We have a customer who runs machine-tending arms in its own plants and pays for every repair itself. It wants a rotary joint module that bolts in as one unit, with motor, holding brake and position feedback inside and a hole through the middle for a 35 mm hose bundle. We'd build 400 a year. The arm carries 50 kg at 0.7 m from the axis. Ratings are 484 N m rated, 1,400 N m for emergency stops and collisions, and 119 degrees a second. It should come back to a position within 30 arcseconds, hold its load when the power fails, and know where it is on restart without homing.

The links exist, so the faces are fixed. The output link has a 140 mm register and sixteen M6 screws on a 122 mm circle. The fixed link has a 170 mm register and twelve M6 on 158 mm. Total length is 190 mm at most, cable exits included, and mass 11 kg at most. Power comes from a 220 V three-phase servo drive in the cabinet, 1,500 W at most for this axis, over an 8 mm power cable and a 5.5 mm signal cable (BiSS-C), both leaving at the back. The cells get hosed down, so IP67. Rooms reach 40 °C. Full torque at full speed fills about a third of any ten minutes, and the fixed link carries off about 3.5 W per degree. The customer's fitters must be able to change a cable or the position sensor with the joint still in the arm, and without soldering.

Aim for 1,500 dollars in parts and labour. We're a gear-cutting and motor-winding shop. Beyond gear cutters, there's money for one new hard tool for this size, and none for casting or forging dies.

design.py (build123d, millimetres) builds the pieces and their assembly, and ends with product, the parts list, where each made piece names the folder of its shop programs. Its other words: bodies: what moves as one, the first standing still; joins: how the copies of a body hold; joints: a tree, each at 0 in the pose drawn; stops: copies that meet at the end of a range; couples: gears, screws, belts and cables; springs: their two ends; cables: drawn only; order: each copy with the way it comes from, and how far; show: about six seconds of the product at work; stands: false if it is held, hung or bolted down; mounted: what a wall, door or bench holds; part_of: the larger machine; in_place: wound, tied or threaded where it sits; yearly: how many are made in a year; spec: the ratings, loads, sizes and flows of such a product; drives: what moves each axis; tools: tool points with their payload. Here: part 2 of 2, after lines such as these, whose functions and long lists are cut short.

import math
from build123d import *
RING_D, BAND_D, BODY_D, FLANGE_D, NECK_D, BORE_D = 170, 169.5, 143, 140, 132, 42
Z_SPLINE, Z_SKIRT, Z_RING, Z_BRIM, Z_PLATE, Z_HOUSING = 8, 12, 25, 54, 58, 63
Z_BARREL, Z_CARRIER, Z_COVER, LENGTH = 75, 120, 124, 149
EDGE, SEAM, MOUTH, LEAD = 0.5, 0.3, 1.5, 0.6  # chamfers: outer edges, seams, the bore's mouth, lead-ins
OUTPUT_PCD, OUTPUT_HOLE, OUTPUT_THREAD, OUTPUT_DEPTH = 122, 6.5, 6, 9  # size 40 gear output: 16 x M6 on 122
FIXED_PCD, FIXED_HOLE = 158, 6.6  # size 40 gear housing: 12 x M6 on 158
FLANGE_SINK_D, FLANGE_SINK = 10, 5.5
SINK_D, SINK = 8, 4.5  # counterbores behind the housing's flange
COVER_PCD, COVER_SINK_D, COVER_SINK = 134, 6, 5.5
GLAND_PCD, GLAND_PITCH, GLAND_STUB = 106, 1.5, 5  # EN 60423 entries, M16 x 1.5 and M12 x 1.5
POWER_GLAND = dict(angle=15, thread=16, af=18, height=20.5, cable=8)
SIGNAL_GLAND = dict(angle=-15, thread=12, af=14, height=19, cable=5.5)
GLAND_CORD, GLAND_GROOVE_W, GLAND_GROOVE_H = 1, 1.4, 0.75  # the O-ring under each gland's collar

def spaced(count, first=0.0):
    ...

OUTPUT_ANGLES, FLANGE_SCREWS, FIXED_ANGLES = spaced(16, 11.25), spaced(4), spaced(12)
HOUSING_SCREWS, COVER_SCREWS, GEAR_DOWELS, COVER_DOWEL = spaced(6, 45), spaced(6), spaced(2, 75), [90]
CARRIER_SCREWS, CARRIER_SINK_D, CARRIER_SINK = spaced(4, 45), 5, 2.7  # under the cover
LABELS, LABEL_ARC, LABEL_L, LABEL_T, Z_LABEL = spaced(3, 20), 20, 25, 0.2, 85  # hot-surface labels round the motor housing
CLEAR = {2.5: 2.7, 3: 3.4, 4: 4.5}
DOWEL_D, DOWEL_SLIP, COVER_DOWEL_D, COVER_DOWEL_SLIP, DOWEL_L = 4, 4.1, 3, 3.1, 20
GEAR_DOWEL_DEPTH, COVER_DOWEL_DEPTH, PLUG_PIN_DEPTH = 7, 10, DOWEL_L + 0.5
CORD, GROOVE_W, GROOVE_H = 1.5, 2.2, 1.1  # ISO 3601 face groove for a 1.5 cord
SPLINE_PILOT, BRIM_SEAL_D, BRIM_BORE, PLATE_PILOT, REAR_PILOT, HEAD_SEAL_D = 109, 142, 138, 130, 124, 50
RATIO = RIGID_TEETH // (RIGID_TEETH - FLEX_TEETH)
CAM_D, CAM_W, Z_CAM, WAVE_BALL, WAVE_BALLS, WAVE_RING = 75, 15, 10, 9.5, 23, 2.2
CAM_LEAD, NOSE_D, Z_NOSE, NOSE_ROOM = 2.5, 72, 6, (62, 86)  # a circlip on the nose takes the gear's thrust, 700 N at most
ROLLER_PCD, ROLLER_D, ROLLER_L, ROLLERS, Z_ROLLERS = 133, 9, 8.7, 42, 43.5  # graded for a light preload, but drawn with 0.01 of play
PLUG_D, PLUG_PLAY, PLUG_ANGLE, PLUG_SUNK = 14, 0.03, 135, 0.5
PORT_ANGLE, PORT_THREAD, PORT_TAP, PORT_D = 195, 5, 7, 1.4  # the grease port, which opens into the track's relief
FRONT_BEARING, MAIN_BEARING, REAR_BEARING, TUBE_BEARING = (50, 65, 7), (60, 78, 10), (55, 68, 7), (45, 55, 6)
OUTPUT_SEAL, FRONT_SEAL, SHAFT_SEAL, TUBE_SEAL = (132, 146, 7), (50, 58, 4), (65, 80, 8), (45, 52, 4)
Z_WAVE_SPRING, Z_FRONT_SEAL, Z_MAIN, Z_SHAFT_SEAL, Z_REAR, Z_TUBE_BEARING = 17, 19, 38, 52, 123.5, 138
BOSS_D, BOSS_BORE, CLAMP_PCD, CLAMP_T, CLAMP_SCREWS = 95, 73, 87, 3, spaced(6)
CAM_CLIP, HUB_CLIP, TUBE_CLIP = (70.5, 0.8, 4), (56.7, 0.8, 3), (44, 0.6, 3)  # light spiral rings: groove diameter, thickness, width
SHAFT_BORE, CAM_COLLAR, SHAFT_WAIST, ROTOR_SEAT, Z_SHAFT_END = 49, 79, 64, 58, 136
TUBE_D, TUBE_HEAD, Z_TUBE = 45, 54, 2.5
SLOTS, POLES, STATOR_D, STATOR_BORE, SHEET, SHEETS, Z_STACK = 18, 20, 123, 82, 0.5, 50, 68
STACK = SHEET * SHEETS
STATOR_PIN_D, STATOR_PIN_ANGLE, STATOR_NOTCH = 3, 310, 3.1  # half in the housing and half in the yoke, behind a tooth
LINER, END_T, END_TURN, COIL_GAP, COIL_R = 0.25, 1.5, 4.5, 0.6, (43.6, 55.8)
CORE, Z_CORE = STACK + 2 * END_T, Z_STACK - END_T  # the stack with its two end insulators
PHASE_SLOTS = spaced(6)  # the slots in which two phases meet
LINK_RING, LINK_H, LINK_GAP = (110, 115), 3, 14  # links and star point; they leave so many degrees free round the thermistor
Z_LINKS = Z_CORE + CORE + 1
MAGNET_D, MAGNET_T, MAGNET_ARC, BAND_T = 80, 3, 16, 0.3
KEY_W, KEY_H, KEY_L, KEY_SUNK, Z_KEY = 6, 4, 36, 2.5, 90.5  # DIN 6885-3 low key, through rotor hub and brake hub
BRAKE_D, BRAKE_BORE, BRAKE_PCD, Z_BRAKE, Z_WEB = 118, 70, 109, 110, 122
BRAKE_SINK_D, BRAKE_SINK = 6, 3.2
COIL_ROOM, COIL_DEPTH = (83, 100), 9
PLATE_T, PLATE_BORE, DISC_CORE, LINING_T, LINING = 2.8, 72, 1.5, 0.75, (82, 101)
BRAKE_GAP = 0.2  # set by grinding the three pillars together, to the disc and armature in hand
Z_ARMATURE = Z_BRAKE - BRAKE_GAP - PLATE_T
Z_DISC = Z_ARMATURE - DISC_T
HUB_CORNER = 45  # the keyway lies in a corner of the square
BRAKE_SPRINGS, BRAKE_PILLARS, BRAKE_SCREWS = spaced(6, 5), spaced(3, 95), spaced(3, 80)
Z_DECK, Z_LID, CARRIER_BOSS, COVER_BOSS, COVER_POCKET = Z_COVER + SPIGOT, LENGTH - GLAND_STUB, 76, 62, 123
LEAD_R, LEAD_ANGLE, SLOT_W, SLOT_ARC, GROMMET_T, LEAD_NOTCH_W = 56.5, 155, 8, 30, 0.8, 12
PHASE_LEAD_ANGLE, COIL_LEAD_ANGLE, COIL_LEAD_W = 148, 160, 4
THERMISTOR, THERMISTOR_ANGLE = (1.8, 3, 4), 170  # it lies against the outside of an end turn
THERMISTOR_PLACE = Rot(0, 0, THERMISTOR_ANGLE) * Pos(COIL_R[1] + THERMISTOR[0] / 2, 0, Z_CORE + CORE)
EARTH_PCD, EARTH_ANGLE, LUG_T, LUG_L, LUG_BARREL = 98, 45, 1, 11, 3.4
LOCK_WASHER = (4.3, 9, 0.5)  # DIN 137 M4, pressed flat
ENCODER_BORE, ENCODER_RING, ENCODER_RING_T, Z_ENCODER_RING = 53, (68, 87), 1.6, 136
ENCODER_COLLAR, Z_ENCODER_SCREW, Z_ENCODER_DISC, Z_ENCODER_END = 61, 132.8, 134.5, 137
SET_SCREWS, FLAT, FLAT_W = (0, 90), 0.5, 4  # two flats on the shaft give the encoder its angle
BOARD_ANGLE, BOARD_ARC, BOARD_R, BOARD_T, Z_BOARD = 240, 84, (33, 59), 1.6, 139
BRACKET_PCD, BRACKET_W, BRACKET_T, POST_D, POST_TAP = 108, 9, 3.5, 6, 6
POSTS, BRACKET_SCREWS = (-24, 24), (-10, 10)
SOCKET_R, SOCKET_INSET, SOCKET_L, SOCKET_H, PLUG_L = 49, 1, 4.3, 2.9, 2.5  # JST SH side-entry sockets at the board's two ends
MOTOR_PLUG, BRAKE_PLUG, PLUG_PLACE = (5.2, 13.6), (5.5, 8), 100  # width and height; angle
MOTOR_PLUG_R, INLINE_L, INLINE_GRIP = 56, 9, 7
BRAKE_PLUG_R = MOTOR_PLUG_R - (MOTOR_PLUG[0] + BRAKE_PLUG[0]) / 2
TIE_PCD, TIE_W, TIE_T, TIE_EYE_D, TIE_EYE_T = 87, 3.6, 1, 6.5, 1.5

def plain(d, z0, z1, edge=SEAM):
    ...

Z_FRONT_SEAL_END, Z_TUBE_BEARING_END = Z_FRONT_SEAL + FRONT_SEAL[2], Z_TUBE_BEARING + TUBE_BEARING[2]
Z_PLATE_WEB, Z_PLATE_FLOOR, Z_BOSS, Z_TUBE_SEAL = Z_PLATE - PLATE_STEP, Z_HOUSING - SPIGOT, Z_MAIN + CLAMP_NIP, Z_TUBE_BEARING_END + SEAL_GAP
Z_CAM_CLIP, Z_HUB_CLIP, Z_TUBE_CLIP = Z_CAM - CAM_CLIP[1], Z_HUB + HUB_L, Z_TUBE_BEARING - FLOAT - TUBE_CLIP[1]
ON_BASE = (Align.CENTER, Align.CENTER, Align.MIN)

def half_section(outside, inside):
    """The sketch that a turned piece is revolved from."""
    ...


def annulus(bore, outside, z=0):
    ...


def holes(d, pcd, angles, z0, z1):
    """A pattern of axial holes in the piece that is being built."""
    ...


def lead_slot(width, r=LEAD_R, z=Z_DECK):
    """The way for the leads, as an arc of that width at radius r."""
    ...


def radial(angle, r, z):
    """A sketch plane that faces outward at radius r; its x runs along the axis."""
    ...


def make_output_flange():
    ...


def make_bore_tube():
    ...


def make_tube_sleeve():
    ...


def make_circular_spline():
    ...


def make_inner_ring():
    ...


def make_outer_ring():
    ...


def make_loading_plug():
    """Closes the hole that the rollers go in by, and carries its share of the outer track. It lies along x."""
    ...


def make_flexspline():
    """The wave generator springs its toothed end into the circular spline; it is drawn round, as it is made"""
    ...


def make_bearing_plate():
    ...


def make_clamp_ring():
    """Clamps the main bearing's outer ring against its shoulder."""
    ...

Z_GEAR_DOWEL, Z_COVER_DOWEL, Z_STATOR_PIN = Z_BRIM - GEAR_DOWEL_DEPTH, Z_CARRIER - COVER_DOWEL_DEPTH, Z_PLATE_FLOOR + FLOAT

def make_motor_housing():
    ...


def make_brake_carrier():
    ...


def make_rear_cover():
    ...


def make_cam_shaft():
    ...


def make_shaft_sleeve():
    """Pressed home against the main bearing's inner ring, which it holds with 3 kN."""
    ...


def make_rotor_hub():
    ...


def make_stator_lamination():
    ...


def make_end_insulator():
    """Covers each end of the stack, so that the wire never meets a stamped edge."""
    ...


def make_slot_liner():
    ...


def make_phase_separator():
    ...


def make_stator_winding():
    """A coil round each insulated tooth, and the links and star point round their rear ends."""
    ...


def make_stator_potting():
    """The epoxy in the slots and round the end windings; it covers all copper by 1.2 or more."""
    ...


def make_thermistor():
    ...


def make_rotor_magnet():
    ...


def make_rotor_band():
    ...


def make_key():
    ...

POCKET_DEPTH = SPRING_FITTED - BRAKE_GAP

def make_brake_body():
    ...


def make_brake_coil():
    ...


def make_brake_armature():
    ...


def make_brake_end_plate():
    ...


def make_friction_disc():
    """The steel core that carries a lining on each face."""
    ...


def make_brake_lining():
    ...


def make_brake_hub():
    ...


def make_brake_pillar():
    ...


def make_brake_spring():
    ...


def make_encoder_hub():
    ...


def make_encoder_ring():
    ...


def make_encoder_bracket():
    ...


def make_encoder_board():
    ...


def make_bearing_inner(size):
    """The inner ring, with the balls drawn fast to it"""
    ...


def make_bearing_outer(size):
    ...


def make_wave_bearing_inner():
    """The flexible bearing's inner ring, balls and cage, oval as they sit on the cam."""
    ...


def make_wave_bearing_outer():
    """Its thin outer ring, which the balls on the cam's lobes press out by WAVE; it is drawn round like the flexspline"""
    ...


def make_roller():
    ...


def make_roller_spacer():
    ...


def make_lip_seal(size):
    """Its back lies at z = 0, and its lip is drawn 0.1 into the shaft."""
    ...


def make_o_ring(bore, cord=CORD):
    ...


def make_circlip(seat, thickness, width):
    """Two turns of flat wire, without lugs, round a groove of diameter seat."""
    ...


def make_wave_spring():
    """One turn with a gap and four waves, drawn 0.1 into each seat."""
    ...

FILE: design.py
# ---------------------------------------------------------------- bought screws and electrical fittings
HEADS = {2.5: (4.5, 2), 3: (5.5, 2.5), 4: (7, 3)}  # ISO 4762 head diameter and key


def hexagon(af, z):
    with BuildSketch(Plane.XY.offset(z)) as sketch:
        RegularPolygon(af / 2, 6, major_radius=False)
    return sketch.sketch


def make_cap_screw(d, length):
    head, key = HEADS[d]
    with BuildPart() as screw:
        revolve(half_section([(d, -length, 0.12 * d), (d, 0), (head, 0), (head, d, 0.1 * d)], [(0, -length), (0, d)]), Axis.Z)
        extrude(hexagon(key, d), -0.55 * d, mode=Mode.SUBTRACT)
    return screw.part


def make_countersunk_screw(length):
    with BuildPart() as screw:
        revolve(half_section([(3, -length, SEAM), (3, -1.85), (6.7, 0)], [(0, -length), (0, 0)]), Axis.Z)
        extrude(hexagon(2, 0), -1.3, mode=Mode.SUBTRACT)
    return screw.part


def make_set_screw(d, length):
    with BuildPart() as screw:
        revolve(half_section([(d, -length, 0.12 * d), (d, 0)], [(0, -length), (0, 0)]), Axis.Z)
        extrude(hexagon(d / 2, 0), -d / 2, mode=Mode.SUBTRACT)
    return screw.part


def make_lock_washer():
    with BuildPart() as washer:
        extrude(annulus(*LOCK_WASHER[:2]), LOCK_WASHER[2])
    return washer.part


def make_warning_label():
    """It lies round the motor housing's barrel."""
    with BuildPart() as label:
        revolve(half_section(plain(BODY_D + 2 * LABEL_T, 0, LABEL_L, 0), plain(BODY_D, 0, LABEL_L, 0)), Axis.Z, LABEL_ARC)
    return label.part


def make_dowel(d):
    with BuildPart() as pin:
        Cylinder(d / 2, DOWEL_L, align=ON_BASE)
        chamfer(pin.edges().filter_by(GeomType.CIRCLE), SEAM)
    return pin.part


def make_cable_gland(size):
    thread, af, height, cable = (size[k] for k in ("thread", "af", "height", "cable"))
    collar, neck, nut = 2.5, 7, 4.5
    with BuildPart() as gland:
        body = [(thread, -GLAND_STUB, EDGE), (thread, neck), (af - 0.2, neck), (af - 0.2, height, -3)]
        revolve(half_section(body, [(0, -GLAND_STUB), (0, height)]), Axis.Z)
        extrude(hexagon(af + 2, 0), collar)
        extrude(annulus(thread, thread + 2 * GLAND_GROOVE_W), GLAND_GROOVE_H, mode=Mode.SUBTRACT)
        extrude(hexagon(af, neck), nut)
        holes(thread - 3, 0, [0], -GLAND_STUB, height - 1)
        holes(cable + 2, 0, [0], neck, height)
    return gland.part


def make_gland_seal(size):
    with BuildPart() as seal:
        extrude(annulus(size["cable"], size["thread"] - 3, -GLAND_STUB), GLAND_STUB + size["height"] - 1)
    return seal.part


def make_lead_grommet():
    with BuildPart() as grommet:
        extrude(lead_slot(SLOT_W), Z_WEB - Z_DECK, dir=(0, 0, 1))
        extrude(lead_slot(SLOT_W + 2 * GROMMET_T), GROMMET_T, dir=(0, 0, 1))
        extrude(lead_slot(SLOT_W - 2 * GROMMET_T), Z_DECK - Z_WEB, both=True, mode=Mode.SUBTRACT)
    return grommet.part


def make_earth_lug():
    with BuildPart() as lug:
        with BuildSketch():
            Circle(4)
            Rectangle(LUG_BARREL, LUG_L, align=(Align.CENTER, Align.MAX))
            Circle(4.3 / 2, mode=Mode.SUBTRACT)
        extrude(amount=LUG_T)
        with Locations((0, -LUG_L, 0)):
            Box(LUG_BARREL, 5, LUG_BARREL, align=(Align.CENTER, Align.MIN, Align.MIN))
    return lug.part


def make_socket_tie():
    """A cable tie with a screw eye, drawn tight round the phase and brake sockets."""
    outer, between, inner = MOTOR_PLUG_R + MOTOR_PLUG[0] / 2, MOTOR_PLUG_R - MOTOR_PLUG[0] / 2, BRAKE_PLUG_R - BRAKE_PLUG[0] / 2
    corners = [(inner, 0), (outer, 0), (outer, MOTOR_PLUG[1]), (between, MOTOR_PLUG[1]), (inner, BRAKE_PLUG[1])]
    with BuildPart() as tie:
        with BuildSketch(Plane.XZ):
            sockets = Polygon(*[(r, z + TIE_T) for r, z in corners], align=None)
            offset(amount=TIE_T)
            add(sockets, mode=Mode.SUBTRACT)
        extrude(amount=TIE_W / 2, both=True)
        with BuildSketch(), Locations((TIE_PCD / 2, 0)):
            Circle(TIE_EYE_D / 2)
            Rectangle(inner - TIE_PCD / 2, TIE_W, align=(Align.MIN, Align.CENTER))
            Circle(CLEAR[3] / 2, mode=Mode.SUBTRACT)
        extrude(amount=TIE_EYE_T)
    return tie.part


def keyed_nose(width, height):
    """The mating section of a plug, facing along y; one cut corner keys it."""
    with BuildSketch(Plane.XZ) as sketch:
        with Locations((0, height / 2)):
            Rectangle(width - 1.2, height - 1.2)
        chamfer(sketch.vertices().group_by(Axis.Y)[-1].sort_by(Axis.X)[-1], 0.8)
    return sketch.sketch


def make_socket(width, height, length):
    """It stands on z = 0 with its mouth at y = 0, open toward -y."""
    with BuildPart() as socket:
        Box(width, length, height, align=(Align.CENTER, Align.MIN, Align.MIN))
        extrude(keyed_nose(width, height), -0.6 * length, mode=Mode.SUBTRACT)
    return socket.part


def make_plug(width, height, length, grip):
    with BuildPart() as plug:
        Box(width, grip, height, align=(Align.CENTER, Align.MAX, Align.MIN))
        extrude(keyed_nose(width, height), -0.6 * length)
    return plug.part


# ---------------------------------------------------------------- places
AXIS = Pos(0, 0, RING_D / 2) * Rot(-90, 0, 0) * Rot(0, 0, -45)  # the bore lies along +y, the glands up and to the right
FLIP = Rot(180, 0, 0)


def place(z=0.0, pcd=0.0, angle=0.0):
    return AXIS * Rot(0, 0, angle) * Pos(pcd / 2, 0, z)


def world(location, x=0.0, y=0.0, z=0.0):
    return [round(v, 3) for v in (location * Pos(x, y, z)).position]


def heading(location, x, y, z):
    return [round(b - a, 3) for a, b in zip(world(location), world(location, x, y, z))]


Z_SOCKETS = Z_DECK + TIE_T
MOTOR_SOCKET, BRAKE_SOCKET = (place(Z_SOCKETS, 2 * r, PLUG_PLACE) * Pos(0, -INLINE_L / 2, 0) for r in (MOTOR_PLUG_R, BRAKE_PLUG_R))
SIGNAL_SOCKET = place(Z_BOARD + BOARD_T, 2 * SOCKET_R, BOARD_ANGLE + BOARD_ARC / 2) * Rot(0, 0, 180) * Pos(0, SOCKET_INSET, 0)
SENSOR_SOCKET = place(Z_BOARD + BOARD_T, 2 * SOCKET_R, BOARD_ANGLE - BOARD_ARC / 2) * Pos(0, SOCKET_INSET, 0)
ROLLER_ANGLES, SPACER_ANGLES = spaced(ROLLERS, PLUG_ANGLE), spaced(ROLLERS, PLUG_ANGLE + 180 / ROLLERS)
SPACER_TILT = 180 / ROLLERS  # each spacer lies flat on the two crossed rollers beside it

if __name__ == "__main__":
    roller, spacer, lamination, magnet = make_roller(), make_roller_spacer(), make_stator_lamination(), make_rotor_magnet()
    spring, pillar, dowel, lining = make_brake_spring(), make_brake_pillar(), make_dowel(DOWEL_D), make_brake_lining()
    insulator, liner, separator = make_end_insulator(), make_slot_liner(), make_phase_separator()
    m4x25, m3x30, m3x10, m3x8, m2_5x8, m2_5x6 = (make_cap_screw(*s) for s in ((4, 25), (3, 30), (3, 10), (3, 8), (2.5, 8), (2.5, 6)))
    countersunk, encoder_screw = make_countersunk_screw(16), make_set_screw(2.5, 4)
    warning_label = make_warning_label()
    spline_o_ring, brim_o_ring, rear_o_ring = make_o_ring(SPLINE_PILOT), make_o_ring(BRIM_SEAL_D), make_o_ring(REAR_PILOT)
    assembly = Compound(children=[
        place() * make_outer_ring(),  # Outer ring-1
        place() * make_inner_ring(),  # Inner ring-1
        *[place(Z_ROLLERS, ROLLER_PCD, a) * Rot(0, 45 * (-1) ** k, 0) * roller for k, a in enumerate(ROLLER_ANGLES)],  # Roller
        *[place(Z_ROLLERS, ROLLER_PCD, a) * Rot(90 + SPACER_TILT * (-1) ** k, 0, 0) * spacer for k, a in enumerate(SPACER_ANGLES)],  # Roller spacer
        place(angle=PLUG_ANGLE) * make_loading_plug(),  # Loading plug-1
        place(Z_ROLLERS, RING_D - 2 * PLUG_SUNK, PORT_ANGLE) * Rot(0, 90, 0) * make_set_screw(PORT_THREAD, 5),  # Grease screw-1
        place(Z_BRIM - PLUG_PIN_DEPTH, FIXED_PCD, PLUG_ANGLE) * dowel,  # Dowel-1
        *[place(Z_GEAR_DOWEL, FIXED_PCD, a) * dowel for a in GEAR_DOWELS],  # Dowel
        place(Z_COVER_DOWEL, COVER_PCD, *COVER_DOWEL) * make_dowel(COVER_DOWEL_D),  # Cover dowel-1
        place(Z_RING) * make_lip_seal(OUTPUT_SEAL),  # Output seal-1
        place() * make_circular_spline(),  # Circular spline-1
        place() * make_flexspline(),  # Flexspline-1
        place() * make_output_flange(),  # Output flange-1
        place() * make_bore_tube(),  # Bore tube-1
        place() * make_tube_sleeve(),  # Tube sleeve-1
        place(Z_TUBE_CLIP) * make_circlip(*TUBE_CLIP),  # Tube circlip-1
        *[place(FLANGE_SINK, OUTPUT_PCD, a) * FLIP * m4x25 for a in FLANGE_SCREWS],  # Flange screw
        *[place(z) * spline_o_ring for z in (Z_SPLINE - GROOVE_H / 2, Z_RING + GROOVE_H / 2)],  # Spline O-ring
        *[place(z) * brim_o_ring for z in (Z_BRIM - GROOVE_H / 2, Z_PLATE + GROOVE_H / 2, Z_HOUSING + GROOVE_H / 2)],  # Brim O-ring
        place(Z_TUBE + GROOVE_H / 2) * make_o_ring(HEAD_SEAL_D),  # Tube O-ring-1
        *[place(z) * rear_o_ring for z in (Z_CARRIER - GROOVE_H / 2, Z_COVER + GROOVE_H / 2)],  # Rear O-ring
        place() * make_cam_shaft(),  # Cam shaft-1
        place(Z_CAM) * make_wave_bearing_inner(),  # Wave bearing inner-1
        place(Z_CAM) * make_wave_bearing_outer(),  # Wave bearing outer-1
        place(Z_CAM_CLIP) * make_circlip(*CAM_CLIP),  # Cam circlip-1
        place(Z_CAM) * make_bearing_inner(FRONT_BEARING),  # Front bearing inner-1
        place(Z_CAM) * make_bearing_outer(FRONT_BEARING),  # Front bearing outer-1
        place(Z_WAVE_SPRING) * make_wave_spring(),  # Wave spring-1
        place(Z_FRONT_SEAL_END) * FLIP * make_lip_seal(FRONT_SEAL),  # Front seal-1
        place() * make_bearing_plate(),  # Bearing plate-1
        place(Z_MAIN) * make_bearing_inner(MAIN_BEARING),  # Main bearing inner-1
        place(Z_MAIN) * make_bearing_outer(MAIN_BEARING),  # Main bearing outer-1
        place(Z_MAIN - CLAMP_T) * make_clamp_ring(),  # Clamp ring-1
        *[place(Z_MAIN - CLAMP_T, CLAMP_PCD, a) * FLIP * m3x10 for a in CLAMP_SCREWS],  # Clamp screw
        place() * make_shaft_sleeve(),  # Shaft sleeve-1
        place(Z_PLATE_FLOOR) * FLIP * make_lip_seal(SHAFT_SEAL),  # Shaft seal-1
        place() * make_motor_housing(),  # Motor housing-1
        *[place(Z_BARREL - SINK, FIXED_PCD, a) * m4x25 for a in HOUSING_SCREWS],  # Housing screw
        *[place(Z_STACK + k * SHEET) * lamination for k in range(SHEETS)],  # Stator lamination
        place(Z_STATOR_PIN, STATOR_D, STATOR_PIN_ANGLE) * make_dowel(STATOR_PIN_D),  # Stator pin-1
        *[place(z) * insulator for z in (Z_CORE, Z_STACK + STACK)],  # End insulator
        *[place(Z_CORE, angle=a) * liner for a in spaced(SLOTS)],  # Slot liner
        *[place(Z_CORE - EDGE, angle=a) * separator for a in PHASE_SLOTS],  # Phase separator
        place() * make_stator_winding(),  # Stator winding-1
        place() * make_stator_potting(),  # Stator potting-1
        AXIS * THERMISTOR_PLACE * make_thermistor(),  # Thermistor-1
        AXIS * radial(0, ROTOR_SEAT / 2 - KEY_SUNK, Z_KEY).location * make_key(),  # Key-1
        place() * make_rotor_hub(),  # Rotor hub-1
        *[place(Z_STACK, angle=a) * magnet for a in spaced(POLES)],  # Rotor magnet
        place(Z_STACK) * make_rotor_band(),  # Rotor band-1
        place() * make_brake_hub(),  # Brake hub-1
        place(Z_HUB_CLIP) * make_circlip(*HUB_CLIP),  # Shaft circlip-1
        place() * make_brake_carrier(),  # Brake carrier-1
        *[place(Z_COVER - CARRIER_SINK, COVER_PCD, a) * m2_5x8 for a in CARRIER_SCREWS],  # Carrier screw
        place() * make_brake_body(),  # Brake body-1
        place() * make_brake_coil(),  # Brake coil-1
        *[place(Z_BRAKE - BRAKE_GAP, BRAKE_PCD, a) * spring for a in BRAKE_SPRINGS],  # Brake spring
        place(Z_ARMATURE) * make_brake_armature(),  # Brake armature-1
        place(Z_DISC + LINING_T, angle=HUB_CORNER) * make_friction_disc(),  # Friction disc-1
        *[place(z) * lining for z in (Z_DISC, Z_ARMATURE - LINING_T)],  # Brake lining
        *[place(Z_DISC, BRAKE_PCD, a) * pillar for a in BRAKE_PILLARS],  # Brake pillar
        place(Z_DISC - PLATE_T) * make_brake_end_plate(),  # Brake end plate-1
        *[place(Z_DISC - PLATE_T + 0.05, BRAKE_PCD, a) * FLIP * countersunk for a in BRAKE_PILLARS],  # End plate screw
        *[place(Z_DECK - BRAKE_SINK, BRAKE_PCD, a) * m3x8 for a in BRAKE_SCREWS],  # Brake screw
        place(Z_REAR) * make_bearing_inner(REAR_BEARING),  # Rear bearing inner-1
        place(Z_REAR) * make_bearing_outer(REAR_BEARING),  # Rear bearing outer-1
        place() * make_encoder_hub(),  # Encoder hub-1
        *[place(Z_ENCODER_SCREW, ENCODER_BORE + 2 * (4 - FLAT), a) * Rot(0, 90, 0) * encoder_screw for a in SET_SCREWS],  # Encoder screw
        place(Z_ENCODER_RING) * make_encoder_ring(),  # Encoder ring-1
        place(Z_DECK, angle=BOARD_ANGLE) * make_encoder_bracket(),  # Encoder bracket-1
        *[place(Z_DECK + BRACKET_T, BRACKET_PCD, BOARD_ANGLE + a) * m3x8 for a in BRACKET_SCREWS],  # Bracket screw
        place(Z_BOARD, angle=BOARD_ANGLE) * make_encoder_board(),  # Encoder board-1
        *[place(Z_BOARD + BOARD_T, BRACKET_PCD, BOARD_ANGLE + a) * m2_5x6 for a in POSTS],  # Board screw
        SIGNAL_SOCKET * make_socket(12, SOCKET_H, SOCKET_L),  # Signal socket-1
        SIGNAL_SOCKET * make_plug(12, SOCKET_H, SOCKET_L, PLUG_L),  # Signal plug-1
        SENSOR_SOCKET * make_socket(4, SOCKET_H, SOCKET_L),  # Thermistor socket-1
        SENSOR_SOCKET * make_plug(4, SOCKET_H, SOCKET_L, PLUG_L),  # Thermistor plug-1
        MOTOR_SOCKET * make_socket(*MOTOR_PLUG, INLINE_L),  # Phase socket-1
        MOTOR_SOCKET * make_plug(*MOTOR_PLUG, INLINE_L, INLINE_GRIP),  # Phase plug-1
        BRAKE_SOCKET * make_socket(*BRAKE_PLUG, INLINE_L),  # Brake socket-1
        BRAKE_SOCKET * make_plug(*BRAKE_PLUG, INLINE_L, INLINE_GRIP),  # Brake plug-1
        place(Z_DECK, EARTH_PCD, EARTH_ANGLE) * make_earth_lug(),  # Earth lug-1
        place(Z_DECK + LUG_T, EARTH_PCD, EARTH_ANGLE) * make_lock_washer(),  # Earth washer-1
        place(Z_DECK + LUG_T + LOCK_WASHER[2], EARTH_PCD, EARTH_ANGLE) * make_cap_screw(4, 6),  # Earth screw-1
        place(Z_DECK, angle=PLUG_PLACE) * make_socket_tie(),  # Socket tie-1
        place(Z_DECK + TIE_EYE_T, TIE_PCD, PLUG_PLACE) * make_cap_screw(3, 6),  # Tie screw-1
        place() * make_rear_cover(),  # Rear cover-1
        place(Z_TUBE_BEARING) * make_bearing_inner(TUBE_BEARING),  # Tube bearing inner-1
        place(Z_TUBE_BEARING) * make_bearing_outer(TUBE_BEARING),  # Tube bearing outer-1
        place(Z_TUBE_SEAL) * make_lip_seal(TUBE_SEAL),  # Tube seal-1
        *[place(LENGTH - COVER_SINK, COVER_PCD, a) * m3x30 for a in COVER_SCREWS],  # Cover screw
        place(LENGTH, GLAND_PCD, POWER_GLAND["angle"]) * make_cable_gland(POWER_GLAND),  # Power gland-1
        place(LENGTH, GLAND_PCD, SIGNAL_GLAND["angle"]) * make_cable_gland(SIGNAL_GLAND),  # Signal gland-1
        place(LENGTH, GLAND_PCD, POWER_GLAND["angle"]) * make_gland_seal(POWER_GLAND),  # Power gland seal-1
        place(LENGTH, GLAND_PCD, SIGNAL_GLAND["angle"]) * make_gland_seal(SIGNAL_GLAND),  # Signal gland seal-1
        place(LENGTH + GLAND_GROOVE_H / 2, GLAND_PCD, POWER_GLAND["angle"]) * make_o_ring(POWER_GLAND["thread"], GLAND_CORD),  # Power O-ring-1
        place(LENGTH + GLAND_GROOVE_H / 2, GLAND_PCD, SIGNAL_GLAND["angle"]) * make_o_ring(SIGNAL_GLAND["thread"], GLAND_CORD),  # Signal O-ring-1
        place() * make_lead_grommet(),  # Lead grommet-1
        *[place(Z_LABEL, angle=a) * warning_label for a in LABELS],  # Warning label
    ])


# ---------------------------------------------------------------- the product
def copies(name, count):
    return [f"{name}-{k + 1}" for k in range(count)]


def made(folder, material, finish, **more):
    return {"folder": folder, "material": material, "finish": finish, **more}


def bought(name, material, finish, grams, **more):
    return {"bought": name, "material": material, "finish": finish, "grams": grams, **more}


def ball_bearing(name, number, size, grams):
    title = "deep groove ball bearing {}, {} x {} x {}".format(number, *size)
    return {f"{name} bearing {ring}": bought(title, "bearing steel 100Cr6", "steel", grams / 2) for ring in ("inner", "outer")}


def lip_seal(size, rubber, grams):
    return bought("radial shaft lip seal {} x {} x {} ".format(*size) + rubber, "rubber " + rubber, "black rubber", grams)


def cable_gland(name, size, grams):
    thread = {"male": True, "d": size["thread"], "pitch": GLAND_PITCH, "from": [0, 0, 0], "to": [0, 0, -GLAND_STUB]}
    title = f"cable gland M{size['thread']} x {GLAND_PITCH}, IP68, nickel-plated, with its sealing ring"
    return {f"{name} gland": bought(title, "brass C360", "nickel", grams, threads=[thread]),
            f"{name} gland seal": bought(title, "rubber NBR", "black rubber", grams / 12),
            f"{name} O-ring": {"bought": f"ORING {size['thread']}x{GLAND_CORD}", "material": "rubber NBR"}}


def via(r, angle, z, way):
    """A point on a cable's way; way is (outward, round, rearward) there."""
    spot = place(z, 2 * r, angle)
    return ["housing", world(spot), heading(spot, *way)]


def terminal(location, x, y, z, way):
    return ["housing", world(location, x, y, z), heading(location, *way)]


def bend(r, angle, z, radius, axial, sense):
    """A quarter bend from along the axis into the plane at z."""
    return [via(r, angle, z - axial * radius, (0, 0, axial)), via(r, angle + sense * math.degrees(radius / r), z, (0, sense, 0))]


def cable(d, colour, *through):
    return {"d": d, "finish": f"{colour} plastic", "through": list(through)}

def wiring():
    r, power, signal, sheath_end, forward, rearward = GLAND_PCD / 2, POWER_GLAND["angle"], SIGNAL_GLAND["angle"], LENGTH, (0, 0, -1), (0, 0, 1)
    wires = [cable(g["cable"], "black", via(r, g["angle"], LENGTH + g["height"], forward), via(r, g["angle"], sheath_end, forward))
             for g in (POWER_GLAND, SIGNAL_GLAND)]
    for k, colour in zip((-1, 0, 1), ("brown", "black", "grey")):  # phases U, V, W
        pole, entry, lead = MOTOR_PLUG[1] / 2 + 3.5 * k, power + 2.2 * k, PHASE_LEAD_ANGLE + 3 * k
        wires += [cable(1.8, colour, via(r + 1.8, entry, sheath_end, forward), *bend(r + 1.8, entry, Z_SOCKETS + pole, 7, -1, 1),
                        via(MOTOR_PLUG_R, 55, Z_SOCKETS + pole, (0, 1, 0)), terminal(MOTOR_SOCKET, 0, -INLINE_GRIP, pole, (0, 1, 0))),
                  cable(1.8, colour, via(LEAD_R, lead, Z_LINKS + LINK_H, rearward), *bend(LEAD_R, lead, Z_SOCKETS + pole, 7, 1, -1),
                        terminal(MOTOR_SOCKET, 0, INLINE_L, pole, (0, -1, 0)))]
    wires.append(cable(1.8, "green", via(r - 1.5, power - 2.2, sheath_end, forward), via(r - 1.5, power - 2.2, Z_BOARD + 2, forward),
                       terminal(place(Z_DECK, EARTH_PCD, EARTH_ANGLE), 0, -LUG_L, LUG_BARREL / 2, (0, 1, 0))))
    for k, colour in zip((-1, 1), ("red", "blue")):  # brake
        pole, entry, lead = BRAKE_PLUG[1] / 2 + 1.25 * k, power + 1.2 + k, COIL_LEAD_ANGLE + 0.9 * k
        coil, rise, z = COIL_ROOM[1] / 2 - 0.1, COIL_ROOM[1] / 2 + 4.4, Z_BRAKE + COIL_DEPTH / 2
        wires += [cable(1.2, colour, via(r - 1.5, entry, sheath_end, forward), *bend(r - 1.5, entry, Z_SOCKETS + pole + 6, 5, -1, 1),
                        via(BRAKE_PLUG_R, 50, Z_SOCKETS + pole + 5, (0, 1, -0.2)), terminal(BRAKE_SOCKET, 0, -INLINE_GRIP, pole, (0, 1, 0))),
                  cable(1.2, colour, via(coil, lead, z, (1, 0, 0)), via(rise, lead, z + rise - coil, rearward),
                        *bend(rise, lead, Z_SOCKETS + pole, 4.5, 1, -1), via(BRAKE_PLUG_R, PHASE_LEAD_ANGLE - 10, Z_SOCKETS + pole, (0, -1, 0)),
                        terminal(BRAKE_SOCKET, 0, INLINE_L, pole, (0, -1, 0)))]
    # The thermistor's pair rises straight out of the resin, and lies in a 4 kV silicone-glass sleeve of 0.5 wall as far as its plug.
    wires.append(cable(2.2, "white", terminal(AXIS * THERMISTOR_PLACE, 0, 0, THERMISTOR[2], rearward),
                       *bend(LEAD_R, THERMISTOR_ANGLE, Z_BOARD + BOARD_T + SOCKET_H / 2, 7, 1, 1),
                       terminal(SENSOR_SOCKET, 0, -PLUG_L, SOCKET_H / 2, (0, 1, 0))))
    wires.append(cable(2.6, "grey", via(r, signal, sheath_end, forward), *bend(r, signal, Z_BOARD - 3, 10, -1, -1),
                       terminal(SIGNAL_SOCKET, 0, -PLUG_L, SOCKET_H / 2, (0, 1, 0))))
    return wires


FRONT, REAR, CENTRE = [0, -1, 0], [0, 1, 0], world(AXIS)


def put(names, side, travel):
    return {"put": [names] if isinstance(names, str) else names, "from": side, "travel": travel}


def outward(angle):
    return heading(place(angle=angle), 1, 0, 0)


def roller_loading():
    """Rollers and spacers drop through the loading hole in turn and are pushed round the track, the farthest first."""
    train = [name for pair in zip(copies("Roller", ROLLERS), copies("Roller spacer", ROLLERS)) for name in pair]
    steps = []
    for k in sorted(range(1 - ROLLERS, ROLLERS + 1), key=lambda k: -abs(k)):
        turn = {"turn": {"at": CENTRE, "axis": REAR, "angle": -k * 180 / ROLLERS}} if k else {}
        steps.append({**put(train[k], outward(PLUG_ANGLE), 30), **turn})
    return steps


LAMINATIONS, MAGNETS, SPRINGS = copies("Stator lamination", SHEETS), copies("Rotor magnet", POLES), copies("Brake spring", len(BRAKE_SPRINGS))
BLACK, AL, CRMO, BEARING_STEEL, MILD = "black anodised", "aluminium 6061-T6", "alloy steel 42CrMo4", "bearing steel 100Cr6", "mild steel S235"
LINERS, SEPARATORS = copies("Slot liner", SLOTS), copies("Phase separator", len(PHASE_SLOTS))
PAPER = f"aramid insulating paper {LINER}, class H"
WAVE_BEARING = "flexible ball bearing 3E815KAT2, 75 x 100 x 15"

product = {
    "name": "High-voltage robot joint module, 170 mm, 101:1, with brake",
    "yearly": 400,
    "pieces": {
        "Output flange": made("output_flange", "aluminium 7075-T6", BLACK),
        "Bore tube": made("bore_tube", AL, BLACK),
        "Tube sleeve": made("tube_sleeve", BEARING_STEEL, "steel"),
        "Circular spline": made("circular_spline", "ductile iron", "blackened steel"),
        "Flexspline": made("flexspline", CRMO, "polished steel"),  # knee shot-peened on both faces before the sleeve is turned to 0.5
        "Inner ring": made("inner_ring", BEARING_STEEL, "blackened steel"),
        "Outer ring": made("outer_ring", BEARING_STEEL, "blackened steel"),
        "Loading plug": made("loading_plug", BEARING_STEEL, "blackened steel"),
        "Cam shaft": made("cam_shaft", CRMO, "steel"),
        "Shaft sleeve": made("shaft_sleeve", BEARING_STEEL, "steel"),
        "Bearing plate": made("bearing_plate", "aluminium 7075-T6", "aluminium"),
        "Clamp ring": made("clamp_ring", MILD, "blackened steel"),
        "Motor housing": made("motor_housing", AL, BLACK),
        "Brake carrier": made("brake_carrier", AL, BLACK),
        "Rear cover": made("rear_cover", AL, BLACK),
        "Stator lamination": made("stator_lamination", "electrical steel M400-50A", "steel"),
        "End insulator": made("end_insulator", "phenolic laminate", "#b9a45a plastic"),
        "Rotor hub": made("rotor_hub", "steel C45", "blackened steel"),
        "Brake body": made("brake_body", MILD, "zinc steel"),
        "Brake armature": made("brake_armature", MILD, "blackened steel"),
        "Brake end plate": made("brake_end_plate", MILD, "blackened steel"),
        "Brake pillar": made("brake_pillar", "stainless steel 303", "stainless steel"),
        "Brake spring": made("brake_spring", "spring steel", "steel"),
        "Brake hub": made("brake_hub", "steel C45", "blackened steel"),
        "Friction disc": made("friction_disc", "stainless steel 304", "stainless steel"),
        "Encoder hub": made("encoder_hub", "free-cutting steel 11SMnPb30", "blackened steel"),
        "Encoder bracket": made("encoder_bracket", AL, "aluminium"),
        "Encoder board": made("encoder_board", "FR4", "green plastic"),
        "Stator winding": bought("servo motor stator winding 220 V 5 A, class F, 18 x 53 turns of 0.9 enamelled wire", "copper", "copper", 470),
        "Slot liner": bought(PAPER + ", creased", "aramid paper", "#e8dcb5 plastic", 0.3),
        "Phase separator": bought(PAPER + ", strip", "aramid paper", "#e8dcb5 plastic", 0.1),
        "Stator potting": bought("epoxy potting resin, class F", "epoxy", "clear", 70),
        "Thermistor": bought("PT1000 winding thermistor, sensor and sleeved leads with reinforced insulation", "ceramic", "white plastic", 0.2),
        "Rotor magnet": bought("arc magnet N42SH, R40 x 3 x 25, 16 degrees", "NdFeB", "nickel", 6),
        "Rotor band": bought("glass fibre banding tape 25 x 0.3", "glass fibre", "clear", 4),
        "Brake coil": bought("potted brake coil 24 V 30 W, class F", "copper", "copper", 110),
        "Brake lining": bought("resin-bonded friction lining, ground, friction 0.4, {} x {} x {}".format(*LINING, LINING_T),
                               "friction lining", "#6b4a2b plastic", 4),
        "Encoder ring": bought("nonius magnet ring 68 x 87, 64 and 63 pole pairs", "ferrite", "#3a3330 plastic", 14),
        "Wave bearing inner": bought(WAVE_BEARING, BEARING_STEEL, "steel", 140),
        "Wave bearing outer": bought(WAVE_BEARING, BEARING_STEEL, "steel", 75),
        **ball_bearing("Front", "6810 C3", FRONT_BEARING, 52), **ball_bearing("Main", 6812, MAIN_BEARING, 104),
        **ball_bearing("Rear", "6711-2RZ", REAR_BEARING, 50), **ball_bearing("Tube", "6709-2RZ", TUBE_BEARING, 26),
        "Roller": bought("cylindrical bearing roller 9 x 8.7", BEARING_STEEL, "steel", 4.3),
        "Roller spacer": bought("crossed roller bearing spacer 8.8 x 8.8 x 0.9", "PA6", "white plastic", 0.05),
        "Output seal": lip_seal(OUTPUT_SEAL, "NBR", 30), "Front seal": lip_seal(FRONT_SEAL, "FKM", 5),
        "Shaft seal": lip_seal(SHAFT_SEAL, "FKM", 24),
        "Tube seal": lip_seal(TUBE_SEAL, "NBR", 4),  # packed with grease; its lip faces outward, so that water presses it shut
        **{f"{name} O-ring": {"bought": f"ORING {bore}x{CORD}", "material": "rubber NBR"}
           for name, bore in (("Spline", SPLINE_PILOT), ("Brim", BRIM_SEAL_D), ("Tube", HEAD_SEAL_D), ("Rear", REAR_PILOT))},
        **{f"{name} circlip": bought(f"light spiral circlip without lugs, for a shaft of {d}, {size[1]} thick", "spring steel", "blackened steel",
                                     grams, flexible=True)
           for name, d, size, grams in (("Cam", NOSE_D, CAM_CLIP, 6), ("Shaft", ROTOR_SEAT, HUB_CLIP, 3.5), ("Tube", TUBE_D, TUBE_CLIP, 2))},
        "Wave spring": bought("bearing preload wave spring 64.5 x 60.5 x 0.7, 4 free, 100 N at 2", "spring steel", "steel", 2.5, flexible=True),
        "Key": bought("parallel key DIN 6885-3 A 6 x 4 x 36", "steel C45", "steel", 6.5),
        "Dowel": {"bought": f"ISO2338 {DOWEL_D}x{DOWEL_L}"}, "Cover dowel": {"bought": f"ISO2338 {COVER_DOWEL_D}x{DOWEL_L}"},
        "Stator pin": {"bought": f"ISO2338 {STATOR_PIN_D}x{DOWEL_L}"},
        **{f"{name} screw": {"bought": size, "finish": "blackened steel"} for name, size in (
            ("Flange", "ISO4762 M4x25"), ("Housing", "ISO4762 M4x25"), ("Cover", "ISO4762 M3x30"), ("Brake", "ISO4762 M3x8"),
            ("Bracket", "ISO4762 M3x8"), ("Board", "ISO4762 M2.5x6"), ("Tie", "ISO4762 M3x6"), ("End plate", "ISO10642 M3x16"),
            ("Clamp", "ISO4762 M3x10"), ("Carrier", "ISO4762 M2.5x8"), ("Grease", "ISO4026 M5x5"),
            ("Encoder", "ISO4026 M2.5x4"))},  # all with medium thread locker, which also seals the grease screw
        "Earth screw": {"bought": "ISO4762 M4x6", "finish": "zinc steel"}, "Earth washer": {"bought": "DIN137 M4", "finish": "zinc steel"},
        "Socket tie": bought("heat-stabilised cable tie 3.6 wide, with an M3 eye", "PA6", "black plastic", 0.3, flexible=True),
        "Earth lug": bought("earth ring terminal M4, 1 mm2", "copper", "tin", 1),
        "Phase socket": bought("keyed 3-pole connector socket MR30, 500 V 15 A, 30 A peak", "PA6", "yellow plastic", 1.5),
        "Phase plug": bought("keyed 3-pole connector plug MR30, 500 V 15 A, 30 A peak", "PA6", "yellow plastic", 1.5),
        "Brake socket": bought("keyed 2-pole connector socket, 2.5 pitch, 3 A", "PA6", "white plastic", 0.5),
        "Brake plug": bought("keyed 2-pole connector plug, 2.5 pitch, 3 A", "PA6", "white plastic", 0.5),
        "Signal socket": bought("connector JST SM10B-SRSS-TB, 1 A", "PA6", "white plastic", 0.2),
        "Signal plug": bought("connector JST SHR-10V-S, 1 A", "PA6", "white plastic", 0.1),
        "Thermistor socket": bought("connector JST SM02B-SRSS-TB, 1 A", "PA6", "white plastic", 0.1),
        "Thermistor plug": bought("connector JST SHR-02V-S, 1 A", "PA6", "white plastic", 0.05),
        **cable_gland("Power", POWER_GLAND, 24), **cable_gland("Signal", SIGNAL_GLAND, 15),
        "Lead grommet": bought("oblong silicone grommet 38 x 8", "silicone", "black rubber", 0.6),
        "Warning label": bought("hot-surface warning label ISO 7010 W017, 25 x 25, laminated, self-adhesive, for 100 C and wet cells",
                                "polyester", "yellow plastic", 0.2),
    },
    # The rollers and spacers run round at half the output's speed, and the friction disc floats along its hub
    "bodies": {
        "housing": ["Outer ring-1", "Motor housing-1"],
        "output": ["Output flange-1", "Inner ring-1", "Circular spline-1", "Bore tube-1", "Front bearing inner-1", "Tube bearing inner-1",
                   *copies("Flange screw", len(FLANGE_SCREWS)), *copies("Spline O-ring", 2), "Tube O-ring-1", "Tube sleeve-1", "Tube circlip-1"],
        "rotor": ["Cam shaft-1", "Wave bearing inner-1", "Front bearing outer-1", "Wave spring-1", "Front seal-1", "Main bearing inner-1",
                  "Cam circlip-1", "Shaft circlip-1", "Key-1", "Rotor hub-1", *MAGNETS, "Rotor band-1", "Brake hub-1", "Shaft sleeve-1",
                  "Friction disc-1", *copies("Brake lining", 2), "Rear bearing inner-1", "Encoder hub-1", "Encoder ring-1", *copies("Encoder screw", 2)],
        "armature": ["Brake armature-1"],
    },
    # Seals, dowels and grommets grip by the oversize that they are sold with, and are drawn at the size of their holes
    "joins": [
        ["Bore tube-1", "Output flange-1", "press"], ["Output seal-1", "Outer ring-1", "press"],
        ["Loading plug-1", "Outer ring-1", "glue"],  # retaining compound seals it; the pin carries it
        *[[pin, "Outer ring-1", "press"] for pin in copies("Dowel", 3)], ["Cover dowel-1", "Motor housing-1", "press"],
        ["Wave bearing inner-1", "Cam shaft-1", "press"], ["Front seal-1", "Cam shaft-1", "press"],
        ["Main bearing inner-1", "Cam shaft-1", "press"], ["Rear bearing inner-1", "Cam shaft-1", "press"],
        ["Front bearing inner-1", "Bore tube-1", "press"], ["Tube bearing outer-1", "Rear cover-1", "press"],
        ["Shaft seal-1", "Bearing plate-1", "press"], ["Tube seal-1", "Rear cover-1", "press"],
        ["Shaft sleeve-1", "Cam shaft-1", "press"], ["Tube sleeve-1", "Bore tube-1", "press"],
        # The sheets are baked into a stack, and the warmed housing shrinks onto it; the pin takes the torque however hot the housing runs.
        *[[*pair, "glue"] for pair in zip(LAMINATIONS, LAMINATIONS[1:])], *[[sheet, "Motor housing-1", "press"] for sheet in LAMINATIONS],
        ["Stator pin-1", "Motor housing-1", "press"], ["End insulator-1", LAMINATIONS[0], "glue"], ["End insulator-2", LAMINATIONS[-1], "glue"],
        *[[paper, "Stator potting-1", "glue"] for paper in LINERS + SEPARATORS],
        *[[lining, "Friction disc-1", "glue"] for lining in copies("Brake lining", 2)],
        ["Stator potting-1", "End insulator-2", "glue"], ["Stator winding-1", "Stator potting-1", "glue"], ["Thermistor-1", "Stator potting-1", "glue"],
        # The band grips every magnet; one is named
        ["Rotor hub-1", "Cam shaft-1", "glue"], *[[magnet, "Rotor hub-1", "glue"] for magnet in MAGNETS], ["Rotor band-1", MAGNETS[0], "glue"],
        ["Brake coil-1", "Brake body-1", "glue"], ["Encoder ring-1", "Encoder hub-1", "glue"],
        ["Signal socket-1", "Encoder board-1", "solder"], ["Thermistor socket-1", "Encoder board-1", "solder"],
        ["Lead grommet-1", "Brake carrier-1", "press"],
        *[[label, "Motor housing-1", "glue"] for label in copies("Warning label", len(LABELS))],
        ["Socket tie-1", "Phase socket-1", "tie"], ["Socket tie-1", "Brake socket-1", "tie"],
        *[[f"{name} plug-1", f"{name} socket-1", "press"] for name in ("Signal", "Thermistor", "Phase", "Brake")],  # sprung contacts
    ],
    "joints": [
        {"name": "output", "type": "hinge", "on": "housing", "moves": "output", "at": world(place(Z_ROLLERS)), "axis": REAR},
        {"name": "motor", "type": "hinge", "on": "housing", "moves": "rotor", "at": world(place(Z_KEY)), "axis": REAR},
        {"name": "brake release", "type": "slide", "on": "housing", "moves": "armature", "at": world(place(Z_ARMATURE)), "axis": REAR,
         "range": [0, BRAKE_GAP]},
    ],
    "stops": [{"joint": "brake release", "at": 0, "between": ["Brake armature-1", "Brake lining-2"]},
              {"joint": "brake release", "at": BRAKE_GAP, "between": ["Brake armature-1", "Brake body-1"]}],
    # Each turn of the cam moves the output on by two teeth. It drives through the balls, their thin outer ring and the
    # flexspline, which bend; the couple names only the two ends of that chain
    "couples": [{"follows": "motor", "drive": "output", "ratio": RATIO, "between": ["Wave bearing inner-1", "Circular spline-1"]}],
    "springs": [{"copy": name, "from": ["housing", world(place(Z_BRAKE + POCKET_DEPTH, BRAKE_PCD, a))],
                 "to": ["armature", world(place(Z_BRAKE - BRAKE_GAP, BRAKE_PCD, a))]} for name, a in zip(SPRINGS, BRAKE_SPRINGS)],
    # 6.5 N m at 5 A and 18.5 N m at 16 A, through 101:1 at 75%; 2,000 r/min at the motor.
    # The peak is the gear's momentary limit, for emergency stops and collisions; the drive keeps starts and stops under 740 N m.
    # Heat at rated torque: 77 W in the hot winding (0.73 ohm a phase cold), 8 W in the brake, and up to 365 W in gear and iron at full speed.
    # Bolted to a link that sheds 3.5 W/K, the case rises under 50 K at rated torque up to 25 deg/s, or at full speed for a third of
    # each 10 minutes (S3 33%); beyond that the thermistor trips the drive at 130 C.
    # The rated load turns back on the brake with 3.2 N m. At 120 C and 21.6 V, the coil pulls 710 N over the set gap and 310 N over
    # twice that, against the springs' 293; once in, it holds with 780 N at half the voltage.
    # The drive checks it: shut, it must hold the shaft against 4.8 N m each way at every start; released, 5 N m of friction stops the joint.
    "drives": [{"joint": "output", "by": ["Stator winding-1", "Rotor hub-1"], "rated": 484, "peak": 1400, "speed": 119, "brake": True}],
    "tools": [{"on": "Output flange-1", "at": CENTRE, "payload_kg": 50}],  # on a link of 0.7 m this takes 71% of the rated torque
    # Rails, all from the external servo drive, which fuses each, and whose stop circuit removes the torque and the brake's supply:
    #   220 V three-phase, 5 A (16 A peak): power gland, three 1 mm2 cores, phase plug, winding
    #   earth: a 1 mm2 core to its own screw on the carrier, which is clamped to housing and cover on bare faces
    #   24 V, 1.25 A for 0.5 s, then pulsed to 12 V to hold, with a varistor at the drive: power gland, two 0.34 mm2 cores, brake plug, brake coil
    #   5 V, 0.15 A, and the 3.6 V battery: signal gland, ten-core bundle, signal plug, encoder board (BiSS-C over RS-422)
    #   thermistor: two leads to the encoder board, and on through the same bundle to the drive's temperature input
    # With the gland nuts slack, the cover slides back along both cables. They run on to the drive, but end at the glands
    "cables": wiring(),
    "order": [
        {"put": ["Outer ring-1"]}, put("Inner ring-1", FRONT, 40), *roller_loading(),
        put("Loading plug-1", outward(PLUG_ANGLE), 25), put(copies("Dowel", 3), REAR, 30), put("Output seal-1", FRONT, 15),
        # Grease: 12 g are pumped through the port into the roller track; it is topped up there in service.
        put("Grease screw-1", outward(PORT_ANGLE), 15), put("Spline O-ring-2", FRONT, 10), put("Circular spline-1", FRONT, 15),
        # Grease: 40 g fill the teeth of both splines, and line the flexspline's sleeve and diaphragm on both sides.
        put("Brim O-ring-1", REAR, 20), put("Flexspline-1", REAR, 65),
        # Grease: 18 g pack the three open ball bearings and the lips of the seals, each as it is fitted.
        {"group": "plate", "steps": [
            {"put": ["Bearing plate-1"]}, put(["Main bearing inner-1", "Main bearing outer-1"], FRONT, 25), put("Clamp ring-1", FRONT, 10),
            put(copies("Clamp screw", len(CLAMP_SCREWS)), FRONT, 20), put("Shaft seal-1", REAR, 15), put("Brim O-ring-2", FRONT, 40)]},
        put("@plate", REAR, 40), put("Brim O-ring-3", REAR, 10),
        {"group": "stator", "steps": [
            {"put": LAMINATIONS[:1]}, *[put(sheet, REAR, 5) for sheet in LAMINATIONS[1:]],
            put("End insulator-1", FRONT, 5), put("End insulator-2", REAR, 5), put(LINERS, REAR, 35),
            {"put": ["Stator winding-1"], "in_place": "wound"}, put(SEPARATORS, FRONT, 40), put("Thermistor-1", REAR, 10),
            {"put": ["Stator potting-1"], "in_place": "poured"}]},
        {"group": "motor", "steps": [
            {"put": ["Motor housing-1"]}, put("Stator pin-1", FRONT, 25), put("@stator", REAR, 65), put("Cover dowel-1", REAR, 15)]},
        put("@motor", REAR, 20), put(copies("Housing screw", len(HOUSING_SCREWS)), REAR, 40),
        # The wave generator enters by the flexspline's open, toothed end, turning slowly, while a tube backs the main bearing's inner ring.
        {"group": "input", "steps": [
            {"put": ["Cam shaft-1"]}, put(["Wave bearing inner-1", "Wave bearing outer-1"], FRONT, 25), put("Cam circlip-1", FRONT, 10),
            put("Front seal-1", FRONT, 25)]},
        put("@input", FRONT, 135), put("Shaft sleeve-1", REAR, 95),
        # A nest in the output flange's place holds the circular spline down and centres the shaft by the front bearing's seat;
        # so steadied, the shaft guides the rotor for 25 mm before its magnets reach the stator.
        {"group": "rotor", "steps": [
            {"put": ["Rotor hub-1"]}, *[put(name, outward(a + MAGNET_ARC / 2), 10) for name, a in zip(MAGNETS, spaced(POLES))],
            {"put": ["Rotor band-1"], "in_place": "wound"}]},
        {"put": ["Key-1"], "path": [heading(AXIS, KEY_H, 0, 0), heading(AXIS, 0, 0, 80)]},
        put("@rotor", REAR, 90), put("Brake hub-1", REAR, 55), put("Shaft circlip-1", REAR, 45),
        {"group": "disc", "steps": [{"put": ["Friction disc-1"]}, put("Brake lining-1", FRONT, 5), put("Brake lining-2", REAR, 5)]},
        {"group": "brake", "steps": [
            {"put": ["Brake body-1"]}, put("Brake coil-1", FRONT, 15), put(SPRINGS, FRONT, 15), put(copies("Brake pillar", 3), FRONT, 10),
            put("Brake armature-1", FRONT, 15), put("@disc", FRONT, 15), put("Brake end plate-1", FRONT, 15),
            put(copies("End plate screw", 3), FRONT, 25), put("Brake carrier-1", REAR, 15), put(copies("Brake screw", 3), REAR, 20),
            put("Lead grommet-1", REAR, 20)]},
        # The brake goes on with 24 V at its socket: the disc is free, and drops over the hub's lead-in as the shaft is turned.
        put("Rear O-ring-1", REAR, 40), put("@brake", REAR, 55), put(copies("Carrier screw", len(CARRIER_SCREWS)), REAR, 20),
        # The shaft's nose is still open and stands on an anvil, so no balls carry the press; only then is the gear closed.
        put(["Rear bearing inner-1", "Rear bearing outer-1"], REAR, 35), put("Wave spring-1", FRONT, 20),
        {"group": "flange", "steps": [
            {"put": ["Output flange-1"]}, put("Tube O-ring-1", REAR, 15), put("Bore tube-1", REAR, 15),
            put(["Front bearing inner-1", "Front bearing outer-1"], REAR, 145), put("Tube sleeve-1", REAR, 140), put("Spline O-ring-1", REAR, 150)]},
        put("@flange", FRONT, 150), put(copies("Flange screw", len(FLANGE_SCREWS)), FRONT, 40),
        {"group": "sockets", "steps": [{"put": ["Phase socket-1"]}, put("Brake socket-1", REAR, 20), {"put": ["Socket tie-1"], "in_place": "tied"}]},
        put("@sockets", REAR, 30), put("Tie screw-1", REAR, 30), put("Encoder hub-1", REAR, 25), put("Encoder ring-1", REAR, 25),
        *[put(name, outward(a), 50) for name, a in zip(copies("Encoder screw", 2), SET_SCREWS)],
        put("Tube circlip-1", REAR, 20), put("Encoder bracket-1", REAR, 30), put(copies("Bracket screw", 2), REAR, 30),
        {"group": "encoder", "steps": [{"put": ["Encoder board-1"]}, put(["Signal socket-1", "Thermistor socket-1"], REAR, 10)]},
        put("@encoder", REAR, 20), put(copies("Board screw", 2), REAR, 20),
        put("Earth lug-1", REAR, 30), put("Earth washer-1", REAR, 30), put("Earth screw-1", REAR, 30),
        *[put(f"{name} plug-1", heading(socket, 0, -1, 0), 7) for name, socket in (
            ("Signal", SIGNAL_SOCKET), ("Thermistor", SENSOR_SOCKET), ("Phase", MOTOR_SOCKET), ("Brake", BRAKE_SOCKET))],
        {"group": "cover", "steps": [
            {"put": ["Rear cover-1"]}, put("Tube seal-1", FRONT, 30), put(["Tube bearing inner-1", "Tube bearing outer-1"], FRONT, 30),
            put(["Power O-ring-1", "Signal O-ring-1"], REAR, 10),
            *[put([f"{name} gland-1", f"{name} gland seal-1"], REAR, 15) for name in ("Power", "Signal")]]},
        put("Rear O-ring-2", REAR, 35), put("@cover", REAR, 35), put(copies("Cover screw", len(COVER_SCREWS)), REAR, 45),
        *[put(name, outward(a + LABEL_ARC / 2), 20) for name, a in zip(copies("Warning label", len(LABELS)), LABELS)],
    ],
    "show": [{"move": {"brake release": BRAKE_GAP}, "seconds": 0.3}, {"move": {"output": 200}, "seconds": 2.6},
             {"move": {"output": 135}, "seconds": 1}, {"move": {"output": 0}, "seconds": 1.8}, {"move": {"brake release": 0}, "seconds": 0.3}],
    "stands": False, "mounted": ["Outer ring-1"], "part_of": "industrial robot arm",
    # "volts" is the motor's rail; the brake's 24 V and the encoder's 5 V come on cores of their own
    "spec": {"size": [RING_D, LENGTH + POWER_GLAND["height"], RING_D], "grams": 10310, "volts": 220, "watts": 1500, "ip": 67,
             "mates": [["Output flange-1", f"PCD {OUTPUT_PCD}"], ["Outer ring-1", f"PCD {FIXED_PCD}"]],
             "loads": [{"joint": "output", "newton_metres": 484}]},
}
